# Small racing quadcopter for hire, 2.5 inch class

## Who it is for
A firm hires out camera-guided racing quadcopters by the hour, in halls and parks. Beginners crash them all day, and staff turn them round between heats.

## What it must do
- Lift at least four times its flying weight at full throttle.
- Show the pilot the view ahead, with the camera set by staff anywhere from 25 to 40 degrees up.
- Let staff change the battery without tools, and a propeller with one hand key.
- Take settings over micro USB without being opened.

## Limits
- At most 160 g, ready to fly with battery.
- Fits a case compartment of 180 x 180 x 80 mm with propellers on and battery plugged in.

## Hard use
- A 50 N thumb press down on any motor.
- A 20 N pull on the battery plug.
- A 10 N sideways knock on the antenna.
- The battery stays in through tumbles of 50 g.
- Dry use, with dust and grass. Stored without its battery in a van at up to 60 °C.

## Must work with the firm's stock
- Packs: three-cell lithium polymer, 11.1 V, 450 mAh, 58 x 17 x 20 mm, 40 g, with XT30 plug and four-way JST XH balance plug.
- Propellers: three-blade, 2.5 x 2.0 inch, 64 mm across, 1.5 mm bore, two M2 screws 5 mm apart.
- Video: a camera 14 mm wide with an M2 thread in each side; a 200 mW, 5.8 GHz transmitter that draws 4 W, with M2 holes on a 25.5 mm square; a stub antenna on a U.FL lead.

## Volume and cost
- 300 a year, in small lots.
- At most 250 dollars to build, without battery, with any tooling spread over the first year.

# The design

The brief pulls two ways. Hire customers want a strong craft, and the thrust target wants a light one. I start with the loads. At the 160 g limit, four times the weight is 0.16 x 9.81 x 4 = 6.3 N, so each propeller must lift 1.6 N. A 40 g pack in a 50 g tumble pushes with 0.04 x 50 x 9.81 = 20 N, in any direction. The thumb press of 50 N on a motor is thirty times the lift, so handling sizes the arms, not flight.

## Four discs in a 180 mm case

The propellers are 64 mm across, so the case allows up to 116 mm between motors. I put them 64 mm from the centre on a plain X, which is 90.5 mm from one to the next. The craft is then 155 mm square over the discs, with 26 mm between tips and nearly 5 mm between a disc and the corners of the top plate.

The pack could lie on top or underneath. On top, its 58 mm would run nearly the whole length of the 60 mm deck and leave no place for the antenna. Underneath, its holder also serves as the foot, and the arms stand 25 mm clear of the grass. I put it underneath and accept that the holder takes the landings.

Separate arms would be kinder to a hire shop, since a bent one could be swapped. They need a second clamping plate and about eight more screws, roughly 9 g, and that uses up more than half of my mass reserve. I choose a one-piece bottom plate. The price is that one badly bent arm scraps the plate and means moving everything on it.

## What the arm is made of

Carbon laminate would save about 14 g over both plates. Aluminium 7075-T6 sheet is cheaper, and it bends where laminate splits, so staff can see the damage. With a cost ceiling and some mass in hand, I take aluminium.

The arms are 8 mm wide and 2.5 mm thick. The worst section lies 27 mm from the centre, where the arm begins to round into the body. It is 8.9 mm wide there with a lever of 37 mm, so 50 x 37 / (8.9 x 2.5² / 6) gives about 200 MPa, against a yield near 500. A 2 mm plate would see 310 MPa, which is too near for parts that are already knocked about. The top plate carries far less and is 2 mm. Both are milled flat from sheet. A 2 mm cutter can run round their outlines; the top plate's narrow vents need a smaller one.

## Motors

I estimate that each propeller lifts 1.7 N at 35,000 rpm and takes 11 mN m. A 12 mm outrunner of 5,000 rpm per volt gives 60 / (2π x 5,000) = 1.9 mN m an ampere, so full throttle needs 5.8 A. The motor peaks at 7.5 A, or 14 mN m, but holds only 4.5 A, or 8.6 mN m, for long. Full throttle is therefore for bursts. A bigger motor would hold it, but four motors at 5.8 A empty a 450 mAh pack in about 70 seconds anyway, so I don't carry the weight.

Each motor sits on four M2 screws from below. With their washers they end flush with the top of the 2.2 mm motor base, 0.8 mm short of the windings. The propeller's two screws pass the torque to the bell: 11 mN m over 5 mm is about 2 N each.

## Twenty millimetres between the plates

One board carries the flight controller and all four speed controllers. Two boards would cost more and eat the height. The board with its nuts and lower grommets takes 5.1 mm; the transmitter hung under the top plate takes 5.3 mm down to its shield. With 20 mm standoffs, 9.6 mm is left for plugs and for the battery leads, which arch freely so that they don't stiffen the grommets under the gyro. The USB socket faces left, out through the open side. A failed speed controller does mean a new board.

The motor leads run along the arms under two wraps of tape each. The transmitter's lead goes pin to pin, with a half twist because its socket hangs upside down. The antenna's plug is pressed on through the wide vent in the top plate.

## Holding a pack that swells

A tight bay would hold the pack by friction until the pack swelled and stuck. I make the bay 18 x 21.6 mm, so the pack slides, and close the mouth with a hook-and-loop strap round a bar on each side. A thumb slot in the floor, 40 x 12 mm, would let staff slide the pack out, but it would also bare the soft pack to stones at every landing, and a pierced cell can burn. So the floor is closed, 1.2 mm thick, but for the screw wells. The two front ones cut 1.6 mm into the bay and still bare the pack's edges, so they need plugs. The floor also stops about 3 mm short of the pack's rear end, so it must be lengthened. The model has neither change yet. Staff draw the pack out by a cloth tape. It is stuck along 40 mm of the pack's left side, below the strap, and ends in a 12 mm tab behind the mouth. Every pack needs one, and it takes 0.25 mm of the bay's 1 mm of side play. Before any craft is hired out, the holder must be drop-tested with a pack inside. A clip over both walls, just under the plate, keeps them from spreading.

A battery socket loose on its leads would put the 20 N pull on the board's solder. I fix it to the tail instead, in a mount with ribs in the socket's own grooves and two screws up through the plate. The pull acts 6.2 mm above the plate and loads the front screw with about 13 N.

The antenna leans back 45 degrees, so it comes upright as the craft pitches forward to fly fast. The camera sits in a nose with a screw at each side, and friction holds its angle.

## Printed pieces

Nose, holder, clip and the two mounts are five shapes at 300 a year. At a guess of 3,000 dollars a mould, tooling would add 50 dollars to each craft in the first year. I print them. PLA softens near the van's 60 °C. TPU takes knocks better but is too soft for the snap finger and the heat-set inserts. PETG does both jobs; a hard nose-first crash may crack it, and the nose is then a cheap spare. Where frame screws pass through printed ears, brass spacers carry the clamping force.

## Building and mending

The bottom plate comes first: motors, board, soldered leads, tail mount, receiver, standoffs, then the holder from below. The top plate is built up separately with antenna, transmitter, nose and camera, and goes on with four screws. Propellers go on last, then the battery with its pull tape on. Those same four screws open the craft. A new motor needs a soldering iron.

## Check against the brief

- Thrust: to be tested. The estimate is 4 x 1.7 N = 6.8 N, against 1.42 N of weight, or 4.8 times.
- Mass: not shown until weighed, as the estimate is within a tenth of the 160 g limit and lacks the fuse. I budget 130 g with laminate plates. Aluminium adds 14 g, and the closed floor and pull tape 0.6 g, so it comes to about 145 g.
- Case: met, at 155 x 155 x 69 mm in 180 x 180 x 80.
- Camera: met, from 20 to 45 degrees where 25 to 40 is asked.
- Battery without tools, propeller with one 1.5 mm key: met.
- Micro USB without opening: met, through the 20 mm gap on the left.
- Thumb press: to be tested. The arm holds, at about 200 MPa, but a thumb on the bell also loads the motor's 4 mm bearings beyond their handbook static rating of about 35 N. The motor's maker must confirm that load, or bigger bearings are needed. If the craft is held by its holder, the printed ears carry the load too.
- Plug pull: to be tested. The sums for ribs and screws are low.
- Antenna knock: to be tested. The mount sees about 7 MPa, but the antenna is bonded in and the bond is unproven.
- Pack at 50 g: to be tested, above all the strap.
- 60 °C: to be tested. PETG softens nearer 80 °C.
- Dust and grass: to be tested. The boards stand open at the sides.
- Stock parts: met for the pack (18 x 21.6 mm bay), propeller (1.5 mm shaft, M2 threads 5 mm apart), camera (14.4 mm between cheeks) and plugs. The transmitter's 25.5 mm square fits, but its grommets need 3 mm holes and the brief gives M2, so a stock one has to be measured. So does the stock antenna's stem, which the printed mount must fit.
- Cost: not costed. Aluminium sheet, printing and the single board serve it, but parts and labour must be priced against the 250 dollars.

One electrical weak spot remains, and there I miss a need. The main supply has no fuse or switch, so the plug is the only isolation. A short after a crash could start a fire, so no craft may go on hire until the board has a fuse between the red lead's joint and all that it feeds, the capacitor included, with its rating tested against the motors' bursts. The lead itself is too short to hold one and still arch freely, so it stays unfused. Still to be worked out are the room on the board for the fuse, and a separate pad behind it for the capacitor, which now shares the red lead's joint. The model doesn't have the fuse yet.

If all four motors peaked together they would draw 4 x 7.5 = 30 A, and the electronics would take the total just past the connector's 30 A peak rating. So the flight processor, which reads the pack's current, is set to cap the total at 28 A. That costs no lift, as the motors need only 4 x 5.8 = 23 A at full throttle and the electronics about 1 A. Motor heat under long full throttle also has to be measured, and the connector's too, as 24 A is past its 15 A continuous rating.

design.py (build123d, millimetres) builds the pieces and their assembly, and ends with product, the parts list, where each made piece names the folder of its shop programs. Its other words: bodies: what moves as one, the first standing still; joins: how the copies of a body hold; joints: a tree, each at 0 in the pose drawn; holds_by: the pair that keeps a setting, or hand, or load; flexible: thin and springy; stops: copies that meet at the end of a range; cables: drawn only; order: each copy with the way it comes from, and how far; show: about six seconds of the product at work; in_place: wound, tied or threaded where it sits; yearly: how many are made in a year; spec: the ratings, loads, sizes and flows of such a product; drives: what moves each axis; balances: it walks, flies, swims or balances. Part 1 of 2:

FILE: design.py
"""2.5 inch FPV racing quadcopter. The nose points to -x; it stands on its battery holder."""
import math

from build123d import *

# Fasteners, all M2: ISO 4762, ISO 10642 and button head screws, ISO 4032 nuts, ISO 10511 lock nuts, ISO 7089 washers, DIN 137 wave washers
M2, M2_PITCH, M2_CLEAR = 2, 0.4, 2.2
HEAD_D, HEAD_H, KEY_AF, KEY_DEEP = 3.8, 2, 1.5, 1.1
SUNK_D, BUTTON_D, BUTTON_H, SMALL_KEY_AF, SMALL_KEY_DEEP = 4.5, 3.5, 1.3, 1.3, 0.8  # countersunk and button heads, where a head would meet the pack
INSERT_D, INSERT_L = 3, 3  # heat-set inserts
SPACER_D, EAR_T, SPACER_GRIP = 3, 1.5, 0.02  # a brass sleeve in each printed ear carries the force of its frame screw
NUT_AF, NUT_H, COLLAR_D, COLLAR_H = 4, 1.6, 3.8, 0.6
WASHER_D, WASHER_T, WAVE_T = 5, 0.3, 0.5
LEAD_IN = 0.3  # at the mouths of bores and forks
PLAY = 0.15  # a side, where a printed piece slips over another

WHEELBASE = 128
ARM_L = WHEELBASE / 2
ARM_ANGLES = (225, 135, 45, 315)  # front left, front right, rear right, rear left
PLATE_T, TOP_T = 2.5, 2
ARM_W, ARM_ROOT, ARM_NECK = 8, 32.5, 55.5
PAD_W, PAD_R = 12.6, 2.5
WAIST_X, WAIST_Y = 2.3, 13.2
POST_X, POST_Y, LUG_R = 27, 10, 2.9
BODY_X, BODY_Y = POST_X + LUG_R, POST_Y + LUG_R
TONGUE_Y, TONGUE_FRONT, TONGUE_REAR = 5.3, 42, 41
HORN_Y, HORN_L, HORN_HOLE, HORN_INSET = 8.2, 4.4, 1.5, 2.2
CORNER_R = 1.2  # inside corners, for a 2 mm cutter
MOTOR_PCD, MOTOR_RELIEF = 9, 4.2  # 9 mm M2 motor pattern
STACK_SQUARE, VTX_SQUARE = 20, 25.5  # the 20 x 20 and 25.5 x 25.5 board patterns
SPARE_HOLE, VTX_LUG_R = 2.5, 2.4
CAMERA_BAY_X, CAMERA_BAY_Y = -21.5, 7.3
VENT_END = 6.7
VENTS = [(-15.6, 0, 5), (-15.6, 6, 1.6), (-15.6, -6, 1.6), (-6.3, 9.8, 1.6), (-6.3, -9.8, 1.6)]  # front end, y, width
WINDOW_X, WINDOW_L, WINDOW_W, WINDOW_R = 18, 8, 7.6, 1  # takes the key of the antenna mount
STANDOFF_D, STANDOFF_L, STANDOFF_CHAMFER = 3.8, 20, 0.2
STANDOFF_THREAD, STANDOFF_DRILL = 5.5, 7

# Battery and its holder
PACK_L, PACK_W, PACK_H, PACK_R = 58, 17, 20, 1.5  # three cells, 450 mAh
BAY_Y, BAY_H = 9, 21.6  # room for the pack to swell 8 %; packs of 63 x 16 x 21 go in as well
HOLDER_H, HOLDER_WALL, HOLDER_R = 25, 1.2, 3
HOLDER_FRONT, HOLDER_REAR = -30.8, 25.6
CHEEK_X, CHEEK_Y, WAIST_FROM, HOLDER_WAIST, HOLDER_CHAMFER = -24, 14.7, 1, 10.1, 0.8
BLOCK_X, BLOCK_Y = 12, 15.9
POCKET_X, POCKET_Z, POCKET_L, POCKET_H = 18.3, 7, 10.4, 8  # the open pocket on the left
BALANCE_W, BALANCE_H, BALANCE_L, BALANCE_FLANGE = 10.7, 4.1, 7.7, (0.8, 5.7, 12.3)  # balance plug, JST XH four-way
RIB_AT, RIB_L, RIB_H, RIB_PITCH = 1.6, 2, 0.8, 7.5  # its two latch ribs
BALANCE_Y, BALANCE_Z, FINGER_X, FINGER_T, FINGER_H, BARB_ANGLE, SLIT = 10.1, 6.7, 13.5, 0.9, 13, 60, 1  # it is parked on the right, under a spring finger
STRAP_W, STRAP_T, STRAP_Z, STRAP_ROOM = 8, 0.9, 17.3, 1.5  # a hook-and-loop strap across the mouth keeps the pack in
BAR_X, BAR_Y, BAR_L, BAR_W = 22.2, 11.7, 3.8, 2.6  # it runs round a bar in each side of the block
PULL_L, PULL_W, PULL_TAB, PULL_Z = 40, 9, 12, 8  # a tape stuck to the pack's left side, below the strap; by its tab the pack is drawn out
BRIDGE_L, MOUTH_L, MOUTH_ANGLE = 7, 2.5, 30  # the roof over the mouth, and its lead-in
PACK_X, PACK_Z = HOLDER_FRONT + HOLDER_WALL, HOLDER_WALL
CLIP_T, CLIP_ARM_W, CLIP_FOOT, CLIP_GRIP_Z, CLIP_GRIP_Y, CLIP_HUG_Z, CLIP_COLLAR = 2.2, 2.2, 4.2, 11.5, 17.4, 17.6, (0.5, 1)
HOLDER_ROOF = PACK_Z + BAY_H
PACK_REAR, CLIP_X, BALANCE_X = PACK_X + PACK_L, BLOCK_X - PLAY - CLIP_T / 2, HOLDER_REAR + BALANCE_FLANGE[0] - BALANCE_L

# Heights
DECK = HOLDER_H + PLATE_T
TOP_Z = DECK + STANDOFF_L
ROOF = TOP_Z + TOP_T

# Motor, 1204 outrunner: heights above its mounting face
MOTOR_H, BELL_D, RING_BORE, RING_Z, RING_H = 10.5, 15.4, 14.1, 3, 5.1
RIM_H, RIM_BORE, RIM_CHAMFER, SEAT_D, SEAT_T, SPOKES, SPOKE_W = 1.1, 13.2, 0.7, 7.8, 2, 3, 1.2
SHAFT_D, SHAFT_STUD, SPOKE_CLOCK = 1.5, 4.5, 0
BASE_T, BASE_LEG_W, BASE_HUB_D, TUBE_D, TUBE_BORE = 2.2, 3.4, 7.4, 5, 3
STATOR_D, STATOR_H, STATOR_Z, TEETH, TOOTH_W, YOKE_D, SHOE_T = 12, 4, 3.5, 9, 1, 6.2, 0.5
COIL_T, COIL_IN, COIL_OUT = 0.5, 3.3, 5.3
POLES, MAGNET_T, MAGNET_ARC = 12, 0.9, 24
BEARING_D, BEARING_W, BEARING_LOW, RACE_D = 4, 2, 0.3, 2.4  # 681XZZ, 1.5 x 4 x 2
SHIM_T, CLIP_RING_D, CLIP_RING_T, GROOVE_D, SHAFT_TAIL = 0.2, 2.8, 0.3, 1.1, 0.7
STATOR_TOP = STATOR_Z + STATOR_H

# Propeller, 2.5 x 2 inch, with the 1.5 mm T-mount: bore 1.5, two M2 screws 5 mm apart
HUB_D, HUB_H, HUB_DRAFT, HUB_EDGE, PROP_SCREWS, PROP_HOLE, PROP_BORE = 9, 6, 0.6, 0.3, 5, 2.1, 1.5
BLADES, BLADE_CLOCK, CAMBER, TRAILING_T = 3, 30, 0.04, 0.15
BLADE = [  # radius; leading edge y, z; trailing edge y, z; thickness
    (2.8, 2.9, 5, -2.6, 0.9, 1.7),
    (7, 3.9, 5.4, -4.6, 0.6, 1.15),
    (12, 4.4, 5.5, -4.9, 0.6, 0.95),
    (18, 4.3, 5.3, -4, 1.4, 0.8),
    (24, 3.5, 4.7, -3.1, 2.2, 0.6),
    (28, 2.4, 4.1, -2.8, 2.5, 0.45),
    (30.5, 1.3, 3.6, -2.7, 2.6, 0.35),
    (31.9, 0, 3.2, -2.5, 2.7, 0.25),
]
HANDS = (1, -1, 1, -1)  # 1 turns anticlockwise seen from above
BLADE_ANGLES = (12.5, -0.5, 60, 176)
BELL_TURNS = (0, 180, 180, 0)  # a propeller goes on either way round

# Nose and camera
TILT, TILT_DOWN, TILT_UP = 35, 15, 10  # set by hand, from 20 to 45 degrees
PIVOT_X, PIVOT_Z = -33.7, 47.7
NOSE_Z, NOSE_REAR, NOSE_WALL = 44, -24.7, 1.1
NOSE_PLAN = [(-45.8, 0), (-44.8, 4.3), (-40.8, 7.9), (-34.6, 11.1), (-POST_X, BODY_Y)]
NOSE_FACE, NOSE_FACE_R, LENS_HOLE = 8.8, 6.9, 11.3  # the face lies this far ahead of the pivot
NOSE_CROWN, NOSE_SHOULDER, NOSE_FLANK = 60, (6.2, 58.2), (BODY_Y, 51)
NOSE_ROOM, NOSE_SEAT_Y, CAMERA_PLAY = 3.6, 8.3, 0.2  # the play is for each side; the side screws take it up
CAMERA_W, CAMERA_R, CAMERA_FRONT, CAMERA_BACK, CAMERA_THREAD = 14, 2.5, 2, 4.5, 3  # 14 mm nano camera
LENS_D, LENS_BACK, LENS_SHOULDER, LENS_NECK, LENS_REACH, LENS_FRONT_D, BARREL_D, GLASS_D = 12, 4, 6.2, 7.6, 9.5, 7.6, 8, 6.4  # M8 lens; it looks out from the face at every tilt
HOOD_D, HOOD_SHOULDER, HOOD_LIP = 14.5, 5.4, 7.9  # the lens tilts in this room
CHIN_X, CHIN_D, CHIN_H = -37.7, 9, 1  # blunts the edge where that room opens downward

# Antenna and its mount
ANTENNA_X, ANTENNA_LEAN = 18.5, 45  # where its axis leaves the top plate
STEM_D, SLEEVE_D, SLEEVE_AT, CAP_AT, CAP_D, CAP_H = 2.6, 3.8, 7, 14, 11, 8.6
MOUNT_PLAN = [(12.3, 6.2), (17, 8.6), (20.6, 6.4), (30, 6)]
MOUNT_T, MOUNT_RISE, MOUNT_TUBE_D, MOUNT_TUBE_L, MOUNT_WEB = 1.3, 4, 6, 13.2, 5.4
KEY_GAP, MOUNT_SCREW_X = 3.2, 27  # a key in the window, slotted for the lead, and a screw from below hold the mount
PLUG_WAY = (3, 2.3)  # the antenna's U.FL plug is threaded through the mount ahead of the stem

# Control board, on the 20 x 20 pattern
BOARD_L, BOARD_W, BOARD_T, BOARD_CORNER, BOARD_HOLE = 41, 29.8, 1, 4, 3
GROMMET_D, GROMMET_LONG, GROMMET_SHORT = 4.6, 2.5, 1.5
BOARD_Z = DECK + NUT_H + GROMMET_LONG
BOARD_TOP = BOARD_Z + BOARD_T
PHASE_PADS = [(19.2, 10.4), (17.5, 12.1), (15.8, 13.7)]
BEAD_D, BEAD_H = 1.9, 1.2
SUPPLY_PAD_X, SUPPLY_PAD_Y, SUPPLY_PAD, SUPPLY_JOINT_H, POLE_Y = 5.65, 2.9, (4.3, 5), 1.9, 2.5  # far enough in for the battery leads to arch freely
USB_X, USB_Y, USB_W, USB_L, USB_H = -1.2, -15.8, 7.5, 5.6, 2.5  # micro USB B; its mouth lies at USB_Y
LED_X, LED_Y, LED_L, LED_W, LED_H = 9, 13.9, 4, 1.7, 1.8
SOCKET_W, SOCKET_L, SOCKET_H, PLUG_W, PLUG_H, PLUG_IN, PLUG_OUT, PLUG_GRIP = 6, 4.2, 2.9, 5, 2, 3, 2, 0.02  # JST SH four-way
RX_PADS_X, RX_PAD_Y = (-19.25, -17.25), 3  # the receiver's lead is soldered to four pads near the front edge
VTX_SOCKET_Y = BOARD_W / 2 - 0.5

# Video transmitter and receiver
VTX_W, VTX_T, VTX_EAR_R, VTX_EAR_GAP = 29, 1, 3.2, 1.6
VTX_Z = TOP_Z - GROMMET_LONG - VTX_T
VTX_TOP = VTX_Z + VTX_T
FLAT_SOCKET, FLAT_SOCKET_SIDE = (10.5, 2.6, 1.1), (3.5, -12.6)  # for flat leads
FLAT_MOUTH, FLAT_PLUG_OUT = (8.5, 1.5, 0.5), 2.2  # the camera's lead plugs into a second one under the front edge
COAX_X, COAX_SOCKET_D, COAX_SOCKET_H, COAX_PLUG_D, COAX_PLUG_L, COAX_PLUG_H = -11.5, 2, 1.25, 2.6, 4, 2.4  # U.FL, pressed on through the middle vent
RX_X, RX_L, RX_W, RX_H, RX_BASE = -33, 13, 11, 4, 2.5
TIE_X, TIE_W, TIE_T, TIE_HEAD = -34.3, 2.5, 0.9, (4.4, 3.4, 4.2)
SERVICE_PLUG, SERVICE_L, SERVICE_R = (-13.8, 19.8, 44), 4, 3.3

# Battery plug, AMASS XT30, and capacitor in the tail mount. The pack is drawn plugged in, so its half of the plug stands out behind the tail
XT30_W, XT30_H, XT30_L, XT30_GRIP, XT30_NOSE, XT30_WALL, XT30_PIN, XT30_CUP = 10.2, 5.2, 10, 5, 5.5, 0.6, 2, 2.2
XT30_X, TAIL_WALL, TAIL_FLOOR = 26, 0.9, 3.4
XT30_Z = DECK + TAIL_FLOOR + PLAY + XT30_H / 2
SHRINK_D, SHRINK_L = 3.2, 3.5  # heat-shrink sleeves over the socket's solder cups
BOOT_L, BOOT_LEAD_AT = 3.8, 1.6  # a boot covers the plug's cups and turns its leads down, so that both its sides are free to grip
CAN_D, CAN_L, CAN_X, CAN_LEADS = 8, 12, 25, 3.5
CAN_Z = XT30_Z + XT30_H / 2 + TAIL_WALL + 2 * PLAY + CAN_D / 2
TAIL_Y, TAIL_FRONT, RING_REAR, TAIL_REAR, SKIRT_L = 6.8, 23.8, 31, 35.5, 4
TAIL_SCREWS = [(27, 0), (32.5, 0)]  # from below; they take the push and pull of the plug
GROOVE_AT, GROOVE_L, GROOVE_DEEP, SOCKET_LIP = 2.9, 2.2, 0.6, 1  # grip grooves of the socket, and the lip that keeps it in
WAIST_AT, WAIST_L, WAIST_DEEP = 1.8, 1.6, 0.5  # the rolled waist of the can
JAW_BEAD_Z, CAN_SEAT_Z = 3.3, -2.4  # from the can's axis: the beads begin at the jaws' tips, and the seat ends below their roots

# Leads and tape
LEAD_D, LEAD_PITCH = 1.1, 1.2
SUPPLY_D, SIGNAL_D, SIGNAL_PITCH, THIN_D, COAX_D = 2.3, 0.6, 1, 0.8, 1.1
BEND_R, ARCH_R, ARCH_RISE, ARCH_FALL = 7, 12, 28, 34  # bends of the battery leads, and the angles of their arch over the board
PACK_LEADS_Y, PACK_LEADS_Z, PACK_LEADS_PITCH = 4.3, 10, 2.6  # they leave the pack under the strap
VIDEO_LOOP, TWIST_RISE, TWIST_PITCH = 4, 3, 0.8  # the transmitter's lead: how far it stands out from its plugs, where it twists, and its cores' spacing there
TAPE_W, TAPE_T, TAPE_AT = 11, 0.25, (35, 49.5)

UP = (Align.CENTER, Align.CENTER, Align.MIN)
DOWN = (Align.CENTER, Align.CENTER, Align.MAX)
FORWARD = (Align.MIN, Align.CENTER, Align.CENTER)


def polar(radius, angle, across=0.0):
    """A point at radius along the given direction, and so far to the left of it."""
    c, s = math.cos(math.radians(angle)), math.sin(math.radians(angle))
    return radius * c - across * s, radius * s + across * c


def square(x, y):
    return [(-x, -y), (-x, y), (x, y), (x, -y)]


def mirrored(half):
    """The corners of one half, followed by their images across the first axis."""
    return [*half, *((a, -b, *r) for a, b, *r in reversed(half))]


def from_below(places):
    return [Plane((x, y, 0), z_dir=(0, 0, -1)) for x, y in places]


def outline(corners, plane=Plane.XY):
    """A sketch through corners (x, y) or (x, y, radius)."""
    with BuildSketch() as sketch:
        with BuildLine():
            Polyline([c[:2] for c in corners], close=True)
        make_face()
        for x, y, *radius in corners:
            if radius:
                fillet(sketch.vertices().sort_by_distance((x, y, 0))[0], radius[0])
    face = sketch.face()
    return plane * (face if face.normal_at().Z > 0 else -face)


POSTS = square(POST_X, POST_Y)
STACK = square(STACK_SQUARE / 2, STACK_SQUARE / 2)
VTX_HOLES = square(VTX_SQUARE / 2, VTX_SQUARE / 2)
MOTORS = [polar(ARM_L, angle) for angle in ARM_ANGLES]
MOTOR_HOLES = [polar(MOTOR_PCD / 2, angle) for angle in range(0, 360, 90)]
HORN_HOLES = [(x, side * (HORN_Y - HORN_INSET)) for x in (HORN_INSET - TONGUE_FRONT, TONGUE_REAR - HORN_INSET) for side in (-1, 1)]
ALONG_X = Plane.YZ
LENS_WAY = (-math.cos(math.radians(TILT)), 0, math.sin(math.radians(TILT)))
CAMERA_PLANE = Plane((PIVOT_X, 0, PIVOT_Z), x_dir=(0, -1, 0), z_dir=LENS_WAY)
MID_TILT_PLANE = Plane(CAMERA_PLANE.origin, x_dir=(0, -1, 0), z_dir=Vector(LENS_WAY).rotate(Axis.Y, (TILT_UP - TILT_DOWN) / 2))
ANTENNA_WAY = (math.sin(math.radians(ANTENNA_LEAN)), 0, math.cos(math.radians(ANTENNA_LEAN)))


# ---------------------------------------------------------------- frame
def plate_quarter(end):
    """Corners of the bottom plate from its waist, round one arm, to the end of a tongue."""
    arm = [(ARM_ROOT, ARM_W / 2, 15), (ARM_NECK, ARM_W / 2, 2), (ARM_L - PAD_W / 2, PAD_W / 2, PAD_R), (ARM_L + PAD_W / 2, PAD_W / 2, PAD_R)]
    return [
        (WAIST_X, WAIST_Y, 4),
        *((*polar(s, 45, t), r) for s, t, r in mirrored(arm)[:-1]),
        (BODY_Y + ARM_W / math.sqrt(2), BODY_Y, 2),
        (BODY_X, BODY_Y, LUG_R),
        (BODY_X, TONGUE_Y, CORNER_R),
        (end - HORN_L - 0.6, TONGUE_Y, CORNER_R),
        (end - HORN_L + 0.6, HORN_Y, 2),
        (end, HORN_Y, 2.2),
    ]


def make_bottom_plate():
    front = [(-x, y, r) for x, y, r in reversed(plate_quarter(TONGUE_FRONT))]
    with BuildPart() as plate:
        extrude(outline(mirrored(front + plate_quarter(TONGUE_REAR))), PLATE_T)
        with Locations(*POSTS):
            Hole(M2_CLEAR / 2)
        with Locations(*from_below([*STACK, *TAIL_SCREWS])):
            CounterSinkHole(M2_CLEAR / 2, SUNK_D / 2, counter_sink_angle=90)
        with Locations(*HORN_HOLES):
            Hole(HORN_HOLE / 2)
        with Locations(*MOTORS):
            Hole(MOTOR_RELIEF / 2)
            with Locations(*MOTOR_HOLES):
                Hole(M2_CLEAR / 2)
    return plate.part


def make_top_plate():
    half = [(CAMERA_BAY_X, CAMERA_BAY_Y, 2), (-BODY_X, CAMERA_BAY_Y, 2.5), (-BODY_X, BODY_Y, LUG_R), (BODY_X, BODY_Y, LUG_R)]
    with BuildPart() as plate:
        with BuildSketch() as plan:
            add(outline(mirrored(half)))
            with Locations(*VTX_HOLES):
                Circle(VTX_LUG_R)
            fillet([v for v in plan.vertices() if abs(abs(v.Y) - BODY_Y) < 0.01 and abs(v.X) < POST_X - 1], 2)
            for start, y, width in VENTS:
                with Locations(((start + VENT_END) / 2, y)):
                    SlotOverall(VENT_END - start, width, mode=Mode.SUBTRACT)
            with Locations((WINDOW_X, 0)):
                RectangleRounded(WINDOW_L, WINDOW_W, WINDOW_R, mode=Mode.SUBTRACT)
        extrude(amount=TOP_T)
        with Locations(*POSTS, *VTX_HOLES):
            Hole(M2_CLEAR / 2)
        with Locations(*STACK):
            Hole(SPARE_HOLE / 2)
        with Locations(*from_below([(MOUNT_SCREW_X, 0)])):
            CounterSinkHole(M2_CLEAR / 2, SUNK_D / 2, counter_sink_angle=90)
    return plate.part


def make_standoff():
    with BuildPart() as post:
        Cylinder(STANDOFF_D / 2, STANDOFF_L, align=UP)  # diamond knurl from end to end
        chamfer(post.edges().filter_by(GeomType.CIRCLE), STANDOFF_CHAMFER)
        for end in (Plane.XY, Plane((0, 0, STANDOFF_L), z_dir=(0, 0, -1))):
            with Locations(end):
                Cylinder(M2 / 2, STANDOFF_THREAD, align=UP, mode=Mode.SUBTRACT)
                Cylinder((M2 - M2_PITCH) / 2, STANDOFF_DRILL, align=UP, mode=Mode.SUBTRACT)
    return post.part


# ---------------------------------------------------------------- printed pieces
def nose_cone(wall):
    """The cone from the lens face back to the arch over the top plate, made smaller by wall."""
    r = NOSE_FACE_R - wall
    with BuildSketch(CAMERA_PLANE.offset(NOSE_FACE)) as face:
        with BuildLine():
            ThreePointArc(polar(r, 128), (0, r), polar(r, 52))
            for side in (-1, 1):
                points = [(side * u, v) for u, v in (polar(r, 52), polar(r, 36), polar(r, 20), (13 - wall, -13))]
                ThreePointArc(*points[:3])
                Line(*points[2:])
            Line((wall - 13, -13), (13 - wall, -13))
        make_face()
    with BuildSketch(Plane.YZ.offset(NOSE_REAR + wall)) as arch:
        y, z = NOSE_SHOULDER[0] - wall / 2, NOSE_SHOULDER[1] - wall
        flank, foot = (NOSE_FLANK[0] - wall * 1.5, NOSE_FLANK[1]), (2 * BODY_Y - wall, NOSE_Z - 3)
        with BuildLine():
            ThreePointArc((-y, z), (0, NOSE_CROWN - wall), (y, z))
            for side in (-1, 1):
                Polyline([(side * u, v) for u, v in ((y, z), flank, foot)])
            Line((-foot[0], foot[1]), foot)
        make_face()
    with BuildPart() as cone:
        loft([face.sketch, arch.sketch], ruled=True)
    return cone.part


def nose_plan(wall):
    points = [(x + wall * (1 - k / 4), y - wall * min(k, 2) / 2) for k, (x, y) in enumerate(NOSE_PLAN)]
    side = points[-1][1]
    with BuildSketch(Plane.XY.offset(NOSE_Z - wall)) as plan:
        with BuildLine():
            Spline(*((x, -y) for x, y in points[:0:-1]), *points)
            if wall:
                Polyline(points[-1], (0, side), (0, -side), (-POST_X, -side))
            else:
                RadiusArc(points[-1], (LUG_R - POST_X, POST_Y), LUG_R)
                Line((LUG_R - POST_X, POST_Y), (LUG_R - POST_X, -POST_Y))
                RadiusArc((LUG_R - POST_X, -POST_Y), (-POST_X, -side), LUG_R)
        make_face()
    return plan.sketch


def make_nose():
    ear_top, half = ROOF + EAR_T, CAMERA_W / 2 + CAMERA_PLAY
    with BuildPart() as room:
        add(nose_cone(NOSE_WALL))
        extrude(nose_plan(NOSE_WALL), NOSE_CROWN - NOSE_Z + 2 * NOSE_WALL, dir=(0, 0, 1), mode=Mode.INTERSECT)
        with Locations(MID_TILT_PLANE.offset(NOSE_ROOM)):
            Box(2 * half, 4 * CAMERA_W, 3 * CAMERA_W, align=DOWN, mode=Mode.INTERSECT)
    with BuildPart() as nose:
        add(nose_cone(0))
        with Locations((NOSE_REAR - 1, 0, NOSE_Z)):  # the ears reach past the arch
            Box(LUG_R, 3 * BODY_Y, ear_top - NOSE_Z, align=(Align.MIN, Align.CENTER, Align.MIN))
        extrude(nose_plan(0), NOSE_CROWN - NOSE_Z + 2 * NOSE_WALL, dir=(0, 0, 1), mode=Mode.INTERSECT)
        add(room.part, mode=Mode.SUBTRACT)
        with Locations((NOSE_REAR - 2, 0, NOSE_Z)):
            Box(2 * LUG_R, 2 * half, ear_top - NOSE_Z, align=(Align.MIN, Align.CENTER, Align.MIN), mode=Mode.SUBTRACT)
        hood = [(0, 0), (HOOD_D / 2 - 1.5, 0), (HOOD_D / 2, NOSE_ROOM - 0.5), (HOOD_D / 2, HOOD_SHOULDER), (LENS_D / 2 - 1, HOOD_LIP), (0, HOOD_LIP)]
        revolve(outline(hood, MID_TILT_PLANE.location * Plane.XZ.location), Axis(MID_TILT_PLANE.origin, MID_TILT_PLANE.z_dir), mode=Mode.SUBTRACT)
        with Locations((CHIN_X, 0, NOSE_Z)):
            Cylinder(CHIN_D / 2, CHIN_H, align=UP, mode=Mode.SUBTRACT)
        drop = NOSE_FACE * math.sin(math.radians(TILT_DOWN - TILT_UP))  # the hole reaches lower, as the lens tilts further down than up
        with BuildSketch(CAMERA_PLANE):
            with Locations((0, -drop / 2)):
                SlotOverall(LENS_HOLE + drop, LENS_HOLE, rotation=90)
        extrude(amount=NOSE_FACE + 1, mode=Mode.SUBTRACT)
        lead_in = [(half, NOSE_Z + 2 * LEAD_IN), (half + 2 * LEAD_IN, NOSE_Z - LEAD_IN)]  # the camera comes in from below
        extrude(outline([*lead_in, *((-y, z) for y, z in reversed(lead_in))], ALONG_X.offset(PIVOT_X)), -BODY_X - PIVOT_X, both=True, mode=Mode.SUBTRACT)
        mouth, gap = LUG_R - POST_X, TOP_T / 2 + PLAY  # the top plate slides into this fork, and the upper ear is screwed down on it
        fork = [(-BODY_X - 2 * PLAY, gap), (mouth - LEAD_IN, gap), (mouth + LEAD_IN, gap + 2 * LEAD_IN)]
        extrude(outline(mirrored(fork), Plane.XZ.shift_origin((0, 0, ROOF - gap))), 2 * BODY_Y, both=True, mode=Mode.SUBTRACT)
        with Locations(*((x, y, ear_top) for x, y in POSTS[:2])):
            Cylinder(WASHER_D / 2 + PLAY, 2 * WASHER_T, align=UP, mode=Mode.SUBTRACT)
            Cylinder((SPACER_D - SPACER_GRIP) / 2, TOP_T, align=DOWN, mode=Mode.SUBTRACT)
            with Locations((0, 0, 2 * WASHER_T)):
                Cone(WASHER_D / 2 + PLAY, HEAD_D / 2, 1, align=UP, mode=Mode.SUBTRACT)
            Box(WASHER_D / 2, WASHER_D + 2, 4 * WASHER_T, align=UP, mode=Mode.SUBTRACT)  # the washer's seat opens into the camera's room
        with BuildSketch(Plane.XY.offset(ear_top)):  # scoops for the screw heads, open to the sides
            with Locations(*((-POST_X, side * (POST_Y - HEAD_D / 2 - PLAY + BODY_Y / 2)) for side in (-1, 1))):
                SlotOverall(BODY_Y, WASHER_D + 0.4, rotation=90)
        extrude(amount=NOSE_CROWN - ear_top, mode=Mode.SUBTRACT)
        with Locations(*((x, y, NOSE_Z) for x, y in POSTS[:2])):
            Cylinder(STANDOFF_D / 2 + PLAY, TOP_Z - NOSE_Z, align=UP, mode=Mode.SUBTRACT)
        for side in (-1, 1):
            with Locations(Plane((PIVOT_X, side * NOSE_SEAT_Y, PIVOT_Z), z_dir=(0, side, 0))):
                Cylinder(WASHER_D / 2 + PLAY, BODY_Y, align=UP, mode=Mode.SUBTRACT)
                Cylinder(M2_CLEAR / 2, NOSE_SEAT_Y, align=DOWN, mode=Mode.SUBTRACT)
    return nose.part


def make_battery_holder():
    """The pack slides freely in from behind, and a strap across the mouth draws it against the front wall. The bottom plate closes the top."""
    skin = [(HOLDER_FRONT, CHEEK_Y, 1), (CHEEK_X, CHEEK_Y, 10), (WAIST_FROM, HOLDER_WAIST, 20), (BLOCK_X, HOLDER_WAIST), (BLOCK_X, BLOCK_Y, 0.9), (HOLDER_REAR, BLOCK_Y, 1)]
    side_view = [(HOLDER_FRONT, 0), (HOLDER_REAR, 0), (HOLDER_REAR, HOLDER_H, HOLDER_R), (HOLDER_FRONT, HOLDER_H, HOLDER_R)]
    cheek = [(CHEEK_X + 1, CHEEK_Y - HOLDER_WALL - 0.3), (WAIST_FROM, BAY_Y)]
    bay = [(PACK_X, BAY_Y), (CHEEK_X + 1, BAY_Y), *cheek, (HOLDER_REAR, BAY_Y)]
    slope = math.tan(math.radians(MOUTH_ANGLE))
    with BuildPart() as holder:
        extrude(outline(mirrored(skin)), HOLDER_H)
        chamfer(holder.edges().group_by(Axis.Z)[0], HOLDER_CHAMFER)
        extrude(outline(side_view, Plane.XZ), 2 * BLOCK_Y, both=True, mode=Mode.INTERSECT)
        extrude(outline(mirrored(bay), Plane.XY.offset(PACK_Z)), BAY_H, mode=Mode.SUBTRACT)
        extrude(outline(mirrored([*cheek, (HOLDER_REAR - BRIDGE_L, BAY_Y)]), Plane.XY.offset(HOLDER_ROOF)), HOLDER_H, mode=Mode.SUBTRACT)
        roof = [(HOLDER_REAR - BRIDGE_L, BODY_Y), (BODY_X, BODY_Y, LUG_R)]  # runs on under the rear standoffs, on whose screws it hangs
        extrude(outline(mirrored(roof), Plane.XY.offset(HOLDER_H - EAR_T)), EAR_T)
        lintel = [(HOLDER_REAR - BRIDGE_L, HOLDER_H), (HOLDER_REAR - BRIDGE_L, HOLDER_ROOF), (BODY_X, HOLDER_ROOF), (BODY_X, HOLDER_H)]
        extrude(outline(lintel, Plane.XZ), BAY_Y, both=True)
        upper = [(BODY_X - MOUTH_L, HOLDER_ROOF), (BODY_X, HOLDER_ROOF + MOUTH_L * slope), (BODY_X, HOLDER_ROOF)]
        extrude(outline(upper, Plane.XZ), POST_Y - WASHER_D / 2, both=True, mode=Mode.SUBTRACT)
        lower = [(HOLDER_REAR - MOUTH_L, PACK_Z), (HOLDER_REAR, PACK_Z), (HOLDER_REAR, PACK_Z - MOUTH_L * slope)]
        extrude(outline(lower, Plane.XZ), BAY_Y, both=True, mode=Mode.SUBTRACT)
        with Locations((CLIP_X, 0, HOLDER_ROOF)):  # notches for the clip
            Box(CLIP_T + 2 * PLAY, 2 * BLOCK_Y, HOLDER_H, align=UP, mode=Mode.SUBTRACT)
        with Locations((POCKET_X, -HOLDER_WAIST - BLOCK_Y, POCKET_Z)):
            Box(POCKET_L, 2 * BLOCK_Y, POCKET_H, mode=Mode.SUBTRACT)
        front, turn = BAR_X - BAR_L / 2 - STRAP_ROOM, BAR_W / 2 + STRAP_ROOM
        with BuildSketch(Plane.XY.offset(STRAP_Z)):  # the strap's way round the bars; it is open on the right, for the loose end
            add(outline([(front, -BAR_Y - turn, turn), (BODY_X, -BAR_Y - turn), (BODY_X, BLOCK_Y), (front, BLOCK_Y)]))
            with Locations((BAR_X, -BAR_Y), (BAR_X, BAR_Y)):
                SlotOverall(BAR_L, BAR_W, mode=Mode.SUBTRACT)
        extrude(amount=STRAP_W / 2 + PLAY, both=True, mode=Mode.SUBTRACT)
        low, ledge, high = BALANCE_Y - PLAY, BALANCE_Y + BALANCE_H + PLAY, BLOCK_Y - FINGER_T
        corner = (Align.MIN, Align.MIN, Align.MIN)
        with Locations((FINGER_X, low, BALANCE_Z - BALANCE_W / 2 - PLAY)):
            Box(PACK_L, ledge - low, BALANCE_W + 2 * PLAY, align=corner, mode=Mode.SUBTRACT)
        with Locations((FINGER_X, ledge, 0)):  # frees the finger
            Box(PACK_L, BLOCK_Y, HOLDER_H, align=corner, mode=Mode.SUBTRACT)
        with Locations((FINGER_X, high, 0)):  # the finger is taller than the pocket, so a hand can't push it in
            Box(HOLDER_REAR - FINGER_X - BALANCE_FLANGE[0] / 2, FINGER_T, FINGER_H, align=corner)
        x, crest = BALANCE_X + RIB_AT + RIB_L, BALANCE_Y + BALANCE_H + 0.1  # ramped both ways, so that a firm pull frees the plug
        barb = [(x, high), (x + (high - crest) / math.tan(math.radians(BARB_ANGLE)), crest), (x + 1.2, crest), (x + 2.4, high)]
        extrude(outline(barb, Plane.XY.offset(BALANCE_Z)), BALANCE_W / 2, both=True)
        with Locations(*POSTS):
            Cylinder(WASHER_D / 2 + 0.1, HOLDER_H - EAR_T, align=UP, mode=Mode.SUBTRACT)
            Hole((SPACER_D - SPACER_GRIP) / 2)
    return holder.part


def make_battery_clip():
    """A saddle in two notches under the bottom plate. It ties the holder's walls together, clear of the pack; spare lead tucks in behind its arms."""
    top, wall, arm = HOLDER_H - PLAY, HOLDER_WAIST + PLAY, BLOCK_Y - CLIP_ARM_W
    shoulder, collar = (BLOCK_Y - 2, HOLDER_ROOF), (BLOCK_Y + CLIP_COLLAR[0], CLIP_GRIP_Z - CLIP_COLLAR[1])
    with BuildPart() as clip:
        with BuildSketch():
            with BuildLine():
                Polyline(shoulder, (wall + CLIP_ARM_W, top), (0, top), (0, HOLDER_ROOF), (wall, HOLDER_ROOF), (wall, CLIP_HUG_Z), (arm, CLIP_GRIP_Z + CLIP_ARM_W), (arm, CLIP_FOOT),
                         (BLOCK_Y, CLIP_FOOT), (BLOCK_Y, collar[1]), collar, (collar[0], CLIP_GRIP_Z), (BLOCK_Y, CLIP_GRIP_Z))
                ThreePointArc((BLOCK_Y, CLIP_GRIP_Z), (CLIP_GRIP_Y, (CLIP_GRIP_Z + HOLDER_ROOF) / 2 - 1), shoulder)
            make_face()
            mirror(about=Plane.YZ)
        extrude(amount=CLIP_T / 2, both=True)
    return clip.part


def make_antenna_mount():
    axis = Plane((ANTENNA_X, 0, 0), x_dir=(0, 1, 0), z_dir=ANTENNA_WAY)
    front, rear = MOUNT_PLAN[0][0], MOUNT_PLAN[-1][0]
    ridge = [(front + 5, MOUNT_WEB / 4), *((x, MOUNT_WEB / 2) for x in (front + 7.5, front + 10, rear))]
    with BuildPart() as mount:
        with BuildSketch():
            with Locations((WINDOW_X, 0)):
                RectangleRounded(WINDOW_L - 2 * PLAY, WINDOW_W - 2 * PLAY, WINDOW_R - PLAY)
        extrude(amount=LEAD_IN - TOP_T)
        chamfer(mount.edges().group_by(Axis.Z)[0], LEAD_IN)
        with Locations((WINDOW_X, 0)):
            Box(WINDOW_L, KEY_GAP, TOP_T, align=DOWN, mode=Mode.SUBTRACT)
        extrude(outline(mirrored(MOUNT_PLAN)), MOUNT_T)
        loft([outline(mirrored(MOUNT_PLAN), Plane.XY.offset(MOUNT_T)), outline(mirrored(ridge), Plane.XY.offset(MOUNT_RISE))], ruled=True)
        with Locations(axis.offset(MOUNT_TUBE_D / 2)):
            Cylinder(MOUNT_TUBE_D / 2, MOUNT_TUBE_L - MOUNT_TUBE_D / 2, align=UP)
        tip = axis.from_local_coords((0, 0, MOUNT_TUBE_L))
        web = [(ANTENNA_X + MOUNT_T, MOUNT_T), (rear, MOUNT_T), (rear, tip.Z - (rear - tip.X)), (tip.X, tip.Z)]
        extrude(outline(web, Plane.XZ), MOUNT_WEB / 2, both=True)
        with Locations((MOUNT_SCREW_X, 0)):
            Cylinder(INSERT_D / 2, INSERT_L, align=UP, mode=Mode.SUBTRACT)
            Cylinder(M2_CLEAR / 2, INSERT_L + 0.6, align=UP, mode=Mode.SUBTRACT)
        with Locations(axis.offset(-STEM_D / 2 - PLAY)):
            Cylinder(STEM_D / 2 + PLAY, MOUNT_TUBE_L, align=UP, mode=Mode.SUBTRACT)
            Box(*PLUG_WAY, MOUNT_TUBE_L, align=UP, mode=Mode.SUBTRACT)
        with Locations(axis.offset(SLEEVE_AT)):
            Cylinder(SLEEVE_D / 2 + PLAY, MOUNT_TUBE_L, align=UP, mode=Mode.SUBTRACT)
            Cone(STEM_D / 2, STEM_D / 2 + PLAY + LEAD_IN, 3 * LEAD_IN, align=DOWN, mode=Mode.SUBTRACT)  # leads plug and stem past the shoulder
        with Locations(axis.offset(MOUNT_TUBE_L)):
            Cone(SLEEVE_D / 2 - LEAD_IN, SLEEVE_D / 2 + 2 * LEAD_IN, 3 * LEAD_IN, mode=Mode.SUBTRACT)
    return mount.part


def xt30_section(less=0.0, plane=Plane.XY):
    """AMASS XT30: round at the minus pole and square at the plus pole, so that it mates one way."""
    y, z = XT30_W / 2 - less, XT30_H / 2 - less
    return outline(mirrored([(-y, z, z - 0.2), (y, z, 0.6)]), plane)


def make_tail_mount():
    """Straddles the tongue and is screwed to it from below. The battery socket slides in from the right onto two ribs; the capacitor snaps into a slit ring."""
    plug_z, can_z, half_h, bore = XT30_Z - DECK, CAN_Z - DECK, XT30_H / 2 + PLAY, CAN_D / 2 + PLAY
    skirt_y, lip_y, floor, roof = TONGUE_Y + PLAY, XT30_W / 2 + PLAY, TAIL_FLOOR, plug_z + half_h + TAIL_WALL
    can_plane = Plane.XZ.shift_origin((0, 0, can_z))
    can_axis = Axis((0, 0, can_z), (1, 0, 0))
    with BuildPart() as beads:  # on the ring's two jaws; they drop into the waist of the can
        x, crest = CAN_X + WAIST_AT + PLAY, CAN_D / 2 - WAIST_DEEP + 0.05
        revolve(outline([(x, bore + PLAY), (x, crest), (x + WAIST_L / 2, crest), (x + WAIST_L, bore), (x + WAIST_L, bore + PLAY)], can_plane), can_axis)
        split(bisect_by=Plane.XY.offset(can_z + JAW_BEAD_Z))
    with BuildPart() as seat:  # stops the can; it stands in the cradle only, so that the jaws bend freely
        x = TAIL_FRONT + 0.5
        revolve(outline([(TAIL_FRONT, bore + PLAY), (TAIL_FRONT, bore - TAIL_WALL), (x, bore - TAIL_WALL), (x + TAIL_WALL + PLAY, bore + PLAY)], can_plane), can_axis)
        split(bisect_by=Plane.XY.offset(can_z + CAN_SEAT_Z), keep=Keep.BOTTOM)
    with BuildPart() as mount:
        with BuildSketch(ALONG_X.offset(TAIL_FRONT)):
            add(outline([(-TAIL_Y, 0), (TAIL_Y, 0), (TAIL_Y, roof, 0.6), (CAN_D / 2, can_z), (-CAN_D / 2, can_z), (-TAIL_Y, roof - 1, 2)]))
            with Locations((0, can_z)):
                Circle(bore + TAIL_WALL)
            with Locations((0, plug_z)):
                add(xt30_section(-PLAY), mode=Mode.SUBTRACT)
            mouth = [(0, floor), (lip_y, floor), (lip_y, floor + SOCKET_LIP), (lip_y + SOCKET_LIP / 2, floor + SOCKET_LIP), (TAIL_Y, floor + LEAD_IN), (TAIL_Y, plug_z + half_h), (0, plug_z + half_h)]
            add(outline(mouth), mode=Mode.SUBTRACT)
        extrude(amount=TAIL_REAR - TAIL_FRONT)
        room = [(TAIL_FRONT, 0), (TAIL_FRONT, bore), (TAIL_REAR - LEAD_IN, bore), (TAIL_REAR, bore + LEAD_IN), (TAIL_REAR, 0)]
        revolve(outline(room, can_plane), can_axis, mode=Mode.SUBTRACT)
        add(seat.part)
        add(beads.part)
        with Locations((TAIL_FRONT, 0, can_z + bore)):
            Box(2 * CAN_L, SLIT, bore, align=FORWARD, mode=Mode.SUBTRACT)
        with Locations((RING_REAR, 0, can_z)):  # behind the top plate the can lies in an open cradle
            Box(CAN_L, 2 * TAIL_Y, CAN_D, align=(Align.MIN, Align.CENTER, Align.MIN), mode=Mode.SUBTRACT)
        with Locations(*TAIL_SCREWS):
            Cylinder(INSERT_D / 2, floor, align=UP, mode=Mode.SUBTRACT)
        for side in (-1, 1):
            with BuildSketch(Plane.XY.offset(plug_z + side * half_h)) as rib:
                with Locations((XT30_X + GROOVE_AT, POLE_Y / 2)):
                    Rectangle(GROOVE_L - 2 * PLAY, XT30_W - POLE_Y)
                chamfer(rib.vertices().group_by(Axis.Y)[-1], 2 * LEAD_IN)
            extrude(amount=-side * GROOVE_DEEP)
            skirt = [(skirt_y, 0), (TAIL_Y, 0), (TAIL_Y, -PLATE_T), (skirt_y + LEAD_IN, -PLATE_T), (skirt_y, 2 * LEAD_IN - PLATE_T)]
            extrude(outline([(side * u, v) for u, v in skirt], ALONG_X.offset(TAIL_REAR)), -SKIRT_L)
    return mount.part


# ---------------------------------------------------------------- propellers, bought
def aerofoil_point(row, s, side):
    """s runs from the round nose (0) to the thin trailing edge (1); side 1 is the blade's back, -1 its face. The thickness runs as in NACA four-digit sections."""
    x, lead_y, lead_z, trail_y, trail_z, thick = row
    nose, chord = Vector(x, lead_y, lead_z), Vector(0, trail_y - lead_y, trail_z - lead_z)
    up = Vector(0, chord.Z, -chord.Y).normalized()
    half = 5 * (thick - 0.3 * TRAILING_T) * (0.2969 * math.sqrt(s) - 0.126 * s - 0.3516 * s ** 2 + 0.2843 * s ** 3 - 0.1036 * s ** 4) + s * TRAILING_T / 2
    return nose + chord * s + up * (4 * CAMBER * chord.length * s * (1 - s) + side * half)


def blade_section(row):
    stations = [(k / 6) ** 2 for k in range(7)]
    points = [*(aerofoil_point(row, s, 1) for s in stations[:0:-1]), *(aerofoil_point(row, s, -1) for s in stations)]
    with BuildLine() as section:
        add(Edge.make_spline(points, parameters=list(range(len(points)))))
        Line(points[-1], points[0])
    return Face(section.wire())


def make_propeller_ccw():
    taper = HUB_H * math.tan(math.radians(HUB_DRAFT))
    with BuildPart() as blade:
        loft([blade_section(row) for row in BLADE])
    with BuildPart() as propeller:
        Cone(HUB_D / 2, HUB_D / 2 - taper, HUB_H, rotation=(0, 0, 60), align=UP)
        fillet(propeller.edges().filter_by(GeomType.CIRCLE).sort_by(Axis.Z)[-1], HUB_EDGE)
        with PolarLocations(0, BLADES):
            add(blade.part)
        Cone(PROP_BORE / 2 + taper, PROP_BORE / 2, HUB_H, align=UP, mode=Mode.SUBTRACT)
        with PolarLocations(PROP_SCREWS / 2, 2, BLADE_CLOCK):
            Cone(PROP_HOLE / 2 + taper, PROP_HOLE / 2, HUB_H, align=UP, mode=Mode.SUBTRACT)
    return propeller.part


def make_propeller_cw():
    with BuildPart() as propeller:
        add(mirror(make_propeller_ccw(), Plane.XZ, mode=Mode.PRIVATE))
    return propeller.part


# ---------------------------------------------------------------- motor, bought as one unit
def make_motor_base():
    with BuildPart() as base:
        with BuildSketch() as plan:
            Circle(BASE_HUB_D / 2)
            for angle in (0, 90):
                SlotCenterToCenter(MOTOR_PCD, BASE_LEG_W, rotation=angle)
        extrude(amount=BASE_T)
        Cylinder(TUBE_D / 2, STATOR_TOP, align=UP)
        Hole(TUBE_BORE / 2)
        Cylinder(BEARING_D / 2, BEARING_LOW + BEARING_W, align=UP, mode=Mode.SUBTRACT)
        with Locations((0, 0, STATOR_TOP)):
            Cylinder(BEARING_D / 2, BEARING_W, align=DOWN, mode=Mode.SUBTRACT)
        with Locations(*MOTOR_HOLES):
            Hole(M2 / 2)
    return base.part


def make_motor_stator():
    with BuildPart() as stator:
        with BuildSketch(Plane.XY.offset(STATOR_Z)):
            Circle(STATOR_D / 2)
            Circle(STATOR_D / 2 - SHOE_T, mode=Mode.SUBTRACT)
            with PolarLocations(STATOR_D / 2, TEETH, 180 / TEETH):
                Rectangle(3 * SHOE_T, TOOTH_W, mode=Mode.SUBTRACT)
            Circle(YOKE_D / 2)
            with PolarLocations(0, TEETH):
                Rectangle((STATOR_D - SHOE_T) / 2, TOOTH_W, align=(Align.MIN, Align.CENTER))
            Circle(TUBE_D / 2, mode=Mode.SUBTRACT)
        extrude(amount=STATOR_H)
    return stator.part


def make_motor_winding():
    with BuildPart() as winding:
        for k in range(TEETH):
            tooth = Plane((*polar(COIL_IN, k * 360 / TEETH), STATOR_Z + STATOR_H / 2), x_dir=(0, 0, 1), z_dir=(*polar(1, k * 360 / TEETH), 0))
            with BuildSketch(tooth):
                RectangleRounded(STATOR_H + 2 * COIL_T, TOOTH_W + 2 * COIL_T, 0.8)
                Rectangle(STATOR_H, TOOTH_W, mode=Mode.SUBTRACT)
            extrude(amount=COIL_OUT - COIL_IN)
        with BuildSketch(Plane.XY.offset(STATOR_Z - 0.1)):  # the turns that link the coils
            Circle(COIL_IN + 0.3)
            Circle(COIL_IN - 0.3, mode=Mode.SUBTRACT)
        extrude(amount=-0.3)
    return winding.part


def make_motor_bearing():
    with BuildPart() as bearing:
        Cylinder(BEARING_D / 2, BEARING_W, align=UP)
        with BuildSketch(Plane.XY, Plane.XY.offset(BEARING_W)):  # the shields lie below the rings' faces
            Circle(BEARING_D / 2 - 0.3)
            Circle(RACE_D / 2, mode=Mode.SUBTRACT)
        extrude(amount=0.15, both=True, mode=Mode.SUBTRACT)
        Hole(SHAFT_D / 2)
    return bearing.part


def make_motor_bell():
    top = RING_Z + RING_H
    section = [(SHAFT_D / 2, STATOR_TOP), (RACE_D / 2, STATOR_TOP), (RACE_D / 2, MOTOR_H - SEAT_T), (RIM_BORE / 2 - 1, MOTOR_H - SEAT_T), (RIM_BORE / 2, top - 0.4), (RING_BORE / 2, top - 0.4),
               (RING_BORE / 2, top), (BELL_D / 2, top), (BELL_D / 2, top + RIM_H - RIM_CHAMFER), (BELL_D / 2 - RIM_CHAMFER, top + RIM_H), (SEAT_D / 2, MOTOR_H), (SHAFT_D / 2, MOTOR_H)]
    with BuildPart() as bell:
        revolve(outline(section, Plane.XZ), Axis.Z)
        with BuildSketch() as windows:
            Circle(RIM_BORE / 2 - 0.1)
            Circle(SEAT_D / 2 + 0.1, mode=Mode.SUBTRACT)
            with PolarLocations(BELL_D / 2, SPOKES, SPOKE_CLOCK):
                Rectangle(BELL_D, SPOKE_W, mode=Mode.SUBTRACT)
            fillet(windows.vertices(), 0.8)
        extrude(amount=MOTOR_H, mode=Mode.SUBTRACT)
        with PolarLocations(PROP_SCREWS / 2, 2):
            Hole(M2 / 2)
    return bell.part


def ring(outer, bore, z, height):
    with BuildPart() as part:
        with BuildSketch(Plane.XY.offset(z)):
            Circle(outer / 2)
            Circle(bore / 2, mode=Mode.SUBTRACT)
        extrude(amount=height)
    return part.part


def make_motor_flux_ring():
    return ring(BELL_D, RING_BORE, RING_Z, RING_H)


def make_motor_shim():
    return ring(RACE_D, SHAFT_D, BEARING_LOW - SHIM_T, SHIM_T)


def make_motor_magnet():
    with BuildPart() as magnet:
        with BuildSketch(Plane.XZ):
            with Locations((RING_BORE / 2, STATOR_Z)):
                Rectangle(MAGNET_T, STATOR_H, align=(Align.MAX, Align.MIN))
        revolve(axis=Axis.Z, revolution_arc=MAGNET_ARC)
    return magnet.part


def make_motor_shaft():
    with BuildPart() as shaft:
        with Locations((0, 0, -SHAFT_TAIL)):
            Cylinder(SHAFT_D / 2, SHAFT_TAIL + MOTOR_H + SHAFT_STUD, align=UP)
        chamfer(shaft.edges().filter_by(GeomType.CIRCLE), 0.15)
        add(ring(2 * SHAFT_D, GROOVE_D, BEARING_LOW - SHIM_T - CLIP_RING_T, CLIP_RING_T), mode=Mode.SUBTRACT)
    return shaft.part


def make_motor_clip():
    with BuildPart() as clip:
        add(ring(CLIP_RING_D, GROOVE_D, BEARING_LOW - SHIM_T - CLIP_RING_T, CLIP_RING_T))
        Box(CLIP_RING_D, GROOVE_D - 0.2, CLIP_RING_D, align=FORWARD, mode=Mode.SUBTRACT)
    return clip.part


# ---------------------------------------------------------------- control board and what is soldered to it
BOARD_CORNERS = mirrored([(-BOARD_L / 2, BOARD_W / 2 - BOARD_CORNER), (BOARD_CORNER - BOARD_L / 2, BOARD_W / 2), (BOARD_L / 2 - BOARD_CORNER, BOARD_W / 2), (BOARD_L / 2, BOARD_W / 2 - BOARD_CORNER)])
SIGNS = square(1, 1)
BEADS = [(sx * x, sy * y) for sx, sy in SIGNS for x, y in PHASE_PADS]
RX_PADS = mirrored([(x, -RX_PAD_Y) for x in RX_PADS_X])

def make_control_board():
    with BuildPart() as board:
        extrude(outline(BOARD_CORNERS), BOARD_T)
        with Locations(*STACK):
            Hole(BOARD_HOLE / 2)
    return board.part


def make_usb_socket():
    """Micro USB B; the mouth is at y = 0 and faces -y."""
    def shell(less):
        x, low, high = USB_W / 2 - less, less, USB_H - less
        return outline([(-x + 1, low, 0.3), (x - 1, low, 0.3), (x, low + 0.9, 0.3), (x, high, 0.4), (-x, high, 0.4), (-x, low + 0.9, 0.3)], Plane.XZ)

    with BuildPart() as socket:
        extrude(shell(0), -USB_L)
        extrude(shell(0.3), -3.6, mode=Mode.SUBTRACT)
        with Locations((0, 2.2, USB_H - 0.9)):
            Box(5, 3, 0.6)
    return socket.part


def make_status_led():
    """Side-looking 4020 LED; it shines toward -y."""
    with BuildPart() as led:
        Box(LED_L, LED_W, LED_H, align=UP)
        chamfer(led.edges().filter_by(Axis.Y).group_by(Axis.Z)[-1], 0.2)
        with Locations((0, -LED_W / 2)), GridLocations(0.9, 0, 4, 1):
            Box(0.5, 0.5, 0.5, align=UP)
    return led.part


def make_solder_bead():
    with BuildPart() as bead:
        with Locations((0, 0, BEAD_H - BEAD_D / 2)):
            Sphere(BEAD_D / 2)
        split(bisect_by=Plane.XY)
    return bead.part


def make_supply_joint():
    """The solder in which a battery lead and a leg of the capacitor end."""
    with BuildPart() as joint:
        with BuildSketch():
            RectangleRounded(*SUPPLY_PAD, 1.5)
        extrude(amount=SUPPLY_JOINT_H, taper=25)
        fillet(joint.edges().group_by(Axis.Z)[-1], 0.5)
    return joint.part


def make_lead_socket():
    """JST SH four-way; the mouth is at x = 0 and faces -x."""
    with BuildPart() as socket:
        Box(SOCKET_L, SOCKET_W, SOCKET_H, align=(Align.MIN, Align.CENTER, Align.MIN))
        with Locations((0, 0, SOCKET_H / 2)):
            Box(PLUG_IN, PLUG_W - 2 * PLUG_GRIP, PLUG_H - 2 * PLUG_GRIP, align=FORWARD, mode=Mode.SUBTRACT)
    return socket.part


def make_lead_plug():
    with BuildPart() as plug:
        with Locations((-PLUG_OUT, 0, SOCKET_H / 2)):
            Box(PLUG_IN + PLUG_OUT, PLUG_W, PLUG_H, align=FORWARD)
            Box(1, PLUG_W + 0.8, PLUG_H + 0.6, align=FORWARD)
    return plug.part


def make_grommet():
    """The board lies from z = 0 to its thickness, with the long flange below."""
    with BuildPart() as grommet:
        with Locations((0, 0, -GROMMET_LONG)):
            Cylinder(GROMMET_D / 2, GROMMET_LONG + BOARD_T + GROMMET_SHORT, align=UP)
        fillet(grommet.edges().filter_by(GeomType.CIRCLE), 0.3)
        add(ring(2 * GROMMET_D, BOARD_HOLE, 0, BOARD_T), mode=Mode.SUBTRACT)
        Hole(M2 / 2)
    return grommet.part


# ---------------------------------------------------------------- bought electronics
def make_video_transmitter():
    with BuildPart() as board:
        with BuildSketch():
            Rectangle(VTX_W, VTX_W)
            with Locations(*VTX_HOLES):
                Circle(VTX_EAR_R)
                Circle(BOARD_HOLE / 2, mode=Mode.SUBTRACT)
            with PolarLocations(math.hypot(*VTX_HOLES[0]), 4, 45):  # the ears are open, for the grommets
                Rectangle(2 * VTX_EAR_R, VTX_EAR_GAP, align=(Align.MIN, Align.CENTER), mode=Mode.SUBTRACT)
        extrude(amount=VTX_T)
        with Locations((1, 0, VTX_T)):  # video encoder and its memory
            Box(10, 10, 1, align=UP)
            with Locations((0, 9.5)):
                Box(8, 5, 0.8, align=UP)
        with Locations((-6.5, -12.3, VTX_T)), GridLocations(1.7, 1.9, 3, 2):
            Box(1.2, 0.8, 0.7, align=UP)
        with Locations((COAX_X, 0, VTX_T)):
            Cylinder(COAX_SOCKET_D / 2, COAX_SOCKET_H, align=UP)
    return board.part


def make_transmitter_shield():
    with BuildPart() as shield:  # over the radio stage
        with BuildSketch():
            RectangleRounded(18, 19, 1)
        extrude(amount=-1.8)
    return shield.part


def make_transmitter_socket():
    length, width, height = FLAT_SOCKET
    with BuildPart() as socket:
        Box(length, width, height, align=UP)
        with Locations((0, (FLAT_MOUTH[1] - width) / 2, height / 2)):
            Box(*FLAT_MOUTH, mode=Mode.SUBTRACT)
    return socket.part


def make_camera_plug():
    """Drawn where it sits in the transmitter's socket."""
    length, width, height = FLAT_SOCKET
    with BuildPart() as plug:
        with Locations((0, -width / 2, height / 2)):
            Box(FLAT_MOUTH[0] + 2 * PLUG_GRIP, FLAT_MOUTH[1], FLAT_MOUTH[2] + 2 * PLUG_GRIP, align=(Align.CENTER, Align.MIN, Align.CENTER))
            Box(length - 1, FLAT_PLUG_OUT, height - 0.1, align=(Align.CENTER, Align.MAX, Align.CENTER))
    return plug.part


def make_antenna_plug():
    """U.FL, drawn where it sits on its socket; the lead leaves toward +x."""
    with BuildPart() as plug:
        with Locations((0, 0, COAX_PLUG_H)):
            Cylinder(COAX_PLUG_D / 2, COAX_PLUG_H - 0.5, align=DOWN)
            Box(COAX_PLUG_L, COAX_D + 0.6, COAX_D + 0.2, align=(Align.MIN, Align.CENTER, Align.MAX))
        Cylinder(COAX_SOCKET_D / 2 - PLUG_GRIP, COAX_SOCKET_H, align=UP, mode=Mode.SUBTRACT)
    return plug.part


def make_camera():
    """Its pivot is the x axis, and it looks along z."""
    with BuildPart() as camera:
        with BuildSketch(Plane.XY.offset(-CAMERA_BACK)):
            RectangleRounded(CAMERA_W, CAMERA_W, CAMERA_R)
        extrude(amount=CAMERA_BACK + CAMERA_FRONT)
        with BuildSketch(Plane.XZ):
            with BuildLine():
                Polyline((0, LENS_REACH), (0, 0), (BARREL_D / 2, 0), (BARREL_D / 2, LENS_BACK), (LENS_D / 2, LENS_BACK), (LENS_D / 2, LENS_SHOULDER),
                         (LENS_FRONT_D / 2, LENS_NECK), (LENS_FRONT_D / 2, LENS_REACH - 0.6), (GLASS_D / 2, LENS_REACH - 0.6))
                TangentArc((0, LENS_REACH), (GLASS_D / 2, LENS_REACH - 0.6), tangent=(1, 0))  # the front glass
            make_face()
        revolve(axis=Axis.Z)
        for side in (-1, 1):
            with Locations(Plane((side * CAMERA_W / 2, 0, 0), z_dir=(side, 0, 0))):
                Hole(M2 / 2, CAMERA_THREAD)
    return camera.part


def make_antenna_stem():
    section = [(0, 0), (STEM_D / 2, 0), (STEM_D / 2, SLEEVE_AT), (SLEEVE_D / 2, SLEEVE_AT), (SLEEVE_D / 2, MOUNT_TUBE_L), (CAP_D / 2 - 1.5, CAP_AT), (0, CAP_AT)]
    with BuildPart() as stem:
        revolve(outline(section, Plane.XZ), Axis.Z)
    return stem.part


def make_antenna_cap():
    with BuildPart() as cap:
        with Locations((0, 0, CAP_AT)):
            Cylinder(CAP_D / 2, CAP_H, align=UP)
        fillet(cap.edges().filter_by(GeomType.CIRCLE), 0.7)
        with Locations((0, 0, CAP_AT + CAP_H)):
            Cylinder(CAP_D / 2 - 1.6, 0.3, align=DOWN, mode=Mode.SUBTRACT)
    return cap.part


def make_receiver():
    with BuildPart() as receiver:  # in its sleeve, with the ceramic aerial at the front
        Box(RX_L, RX_W, RX_BASE, align=UP)
        fillet(receiver.edges().filter_by(Axis.X), 0.6)
        with Locations((-0.8, 0)):
            Box(RX_L - 7.2, RX_W - 2.4, RX_H, align=UP)
        with Locations((1.6 - RX_L / 2, 0)):
            Box(2.4, 3.4, RX_H + 1, align=UP)
    return receiver.part


def make_cable_tie():
    """Drawn tight round tongue and receiver, with its head on the left. The deck is at z = 0."""
    def loop(more):
        half = [(TONGUE_Y + more, -PLATE_T - more), (TONGUE_Y + more, RX_BASE + more / 2), (RX_W / 2 - 1.2 + more / 2, RX_H + more)]
        corners = [*half, *((-y, z) for y, z in reversed(half))]
        return outline([(*c, more) for c in corners] if more else corners, ALONG_X)

    with BuildPart() as tie:
        with Locations((0, -TONGUE_Y - TIE_HEAD[1] / 2 - 0.1, -PLATE_T)):
            Box(*TIE_HEAD)
        fillet(tie.edges(), 0.7)
        extrude(loop(TIE_T), TIE_W / 2, both=True)
        extrude(loop(0), TIE_W, both=True, mode=Mode.SUBTRACT)
    return tie.part


def make_arm_tape():
    """Wound round an arm and its three leads. The arm runs along x, with its top at z = 0."""
    def turn(more):
        half = [(ARM_W / 2 + more, -PLATE_T - more), (ARM_W / 2 + more, more), (LEAD_PITCH + LEAD_D / 2 + more / 2, LEAD_D + 0.1 + more)]
        corners = [*half, *((-y, z) for y, z in reversed(half))]
        return outline([(*c, more) for c in corners] if more else corners, ALONG_X)

    with BuildPart() as tape:
        extrude(turn(TAPE_T), TAPE_W / 2, both=True)
        extrude(turn(0), TAPE_W, both=True, mode=Mode.SUBTRACT)
    return tape.part


def make_battery():
    with BuildPart() as pack:
        Box(PACK_L, PACK_W, PACK_H, align=(Align.MIN, Align.CENTER, Align.MIN))
        fillet(pack.edges(), PACK_R)
    return pack.part


def make_pull_tape():
    """Stuck to the pack along y = 0, as far as the pack's end at x = 0; the tab behind is folded double."""
    with BuildPart() as tape:
        Box(PULL_L, TAPE_T, PULL_W, align=(Align.MAX, Align.MAX, Align.CENTER))
        Box(PULL_TAB, 2 * TAPE_T, PULL_W, align=(Align.MIN, Align.MAX, Align.CENTER))
    return tape.part
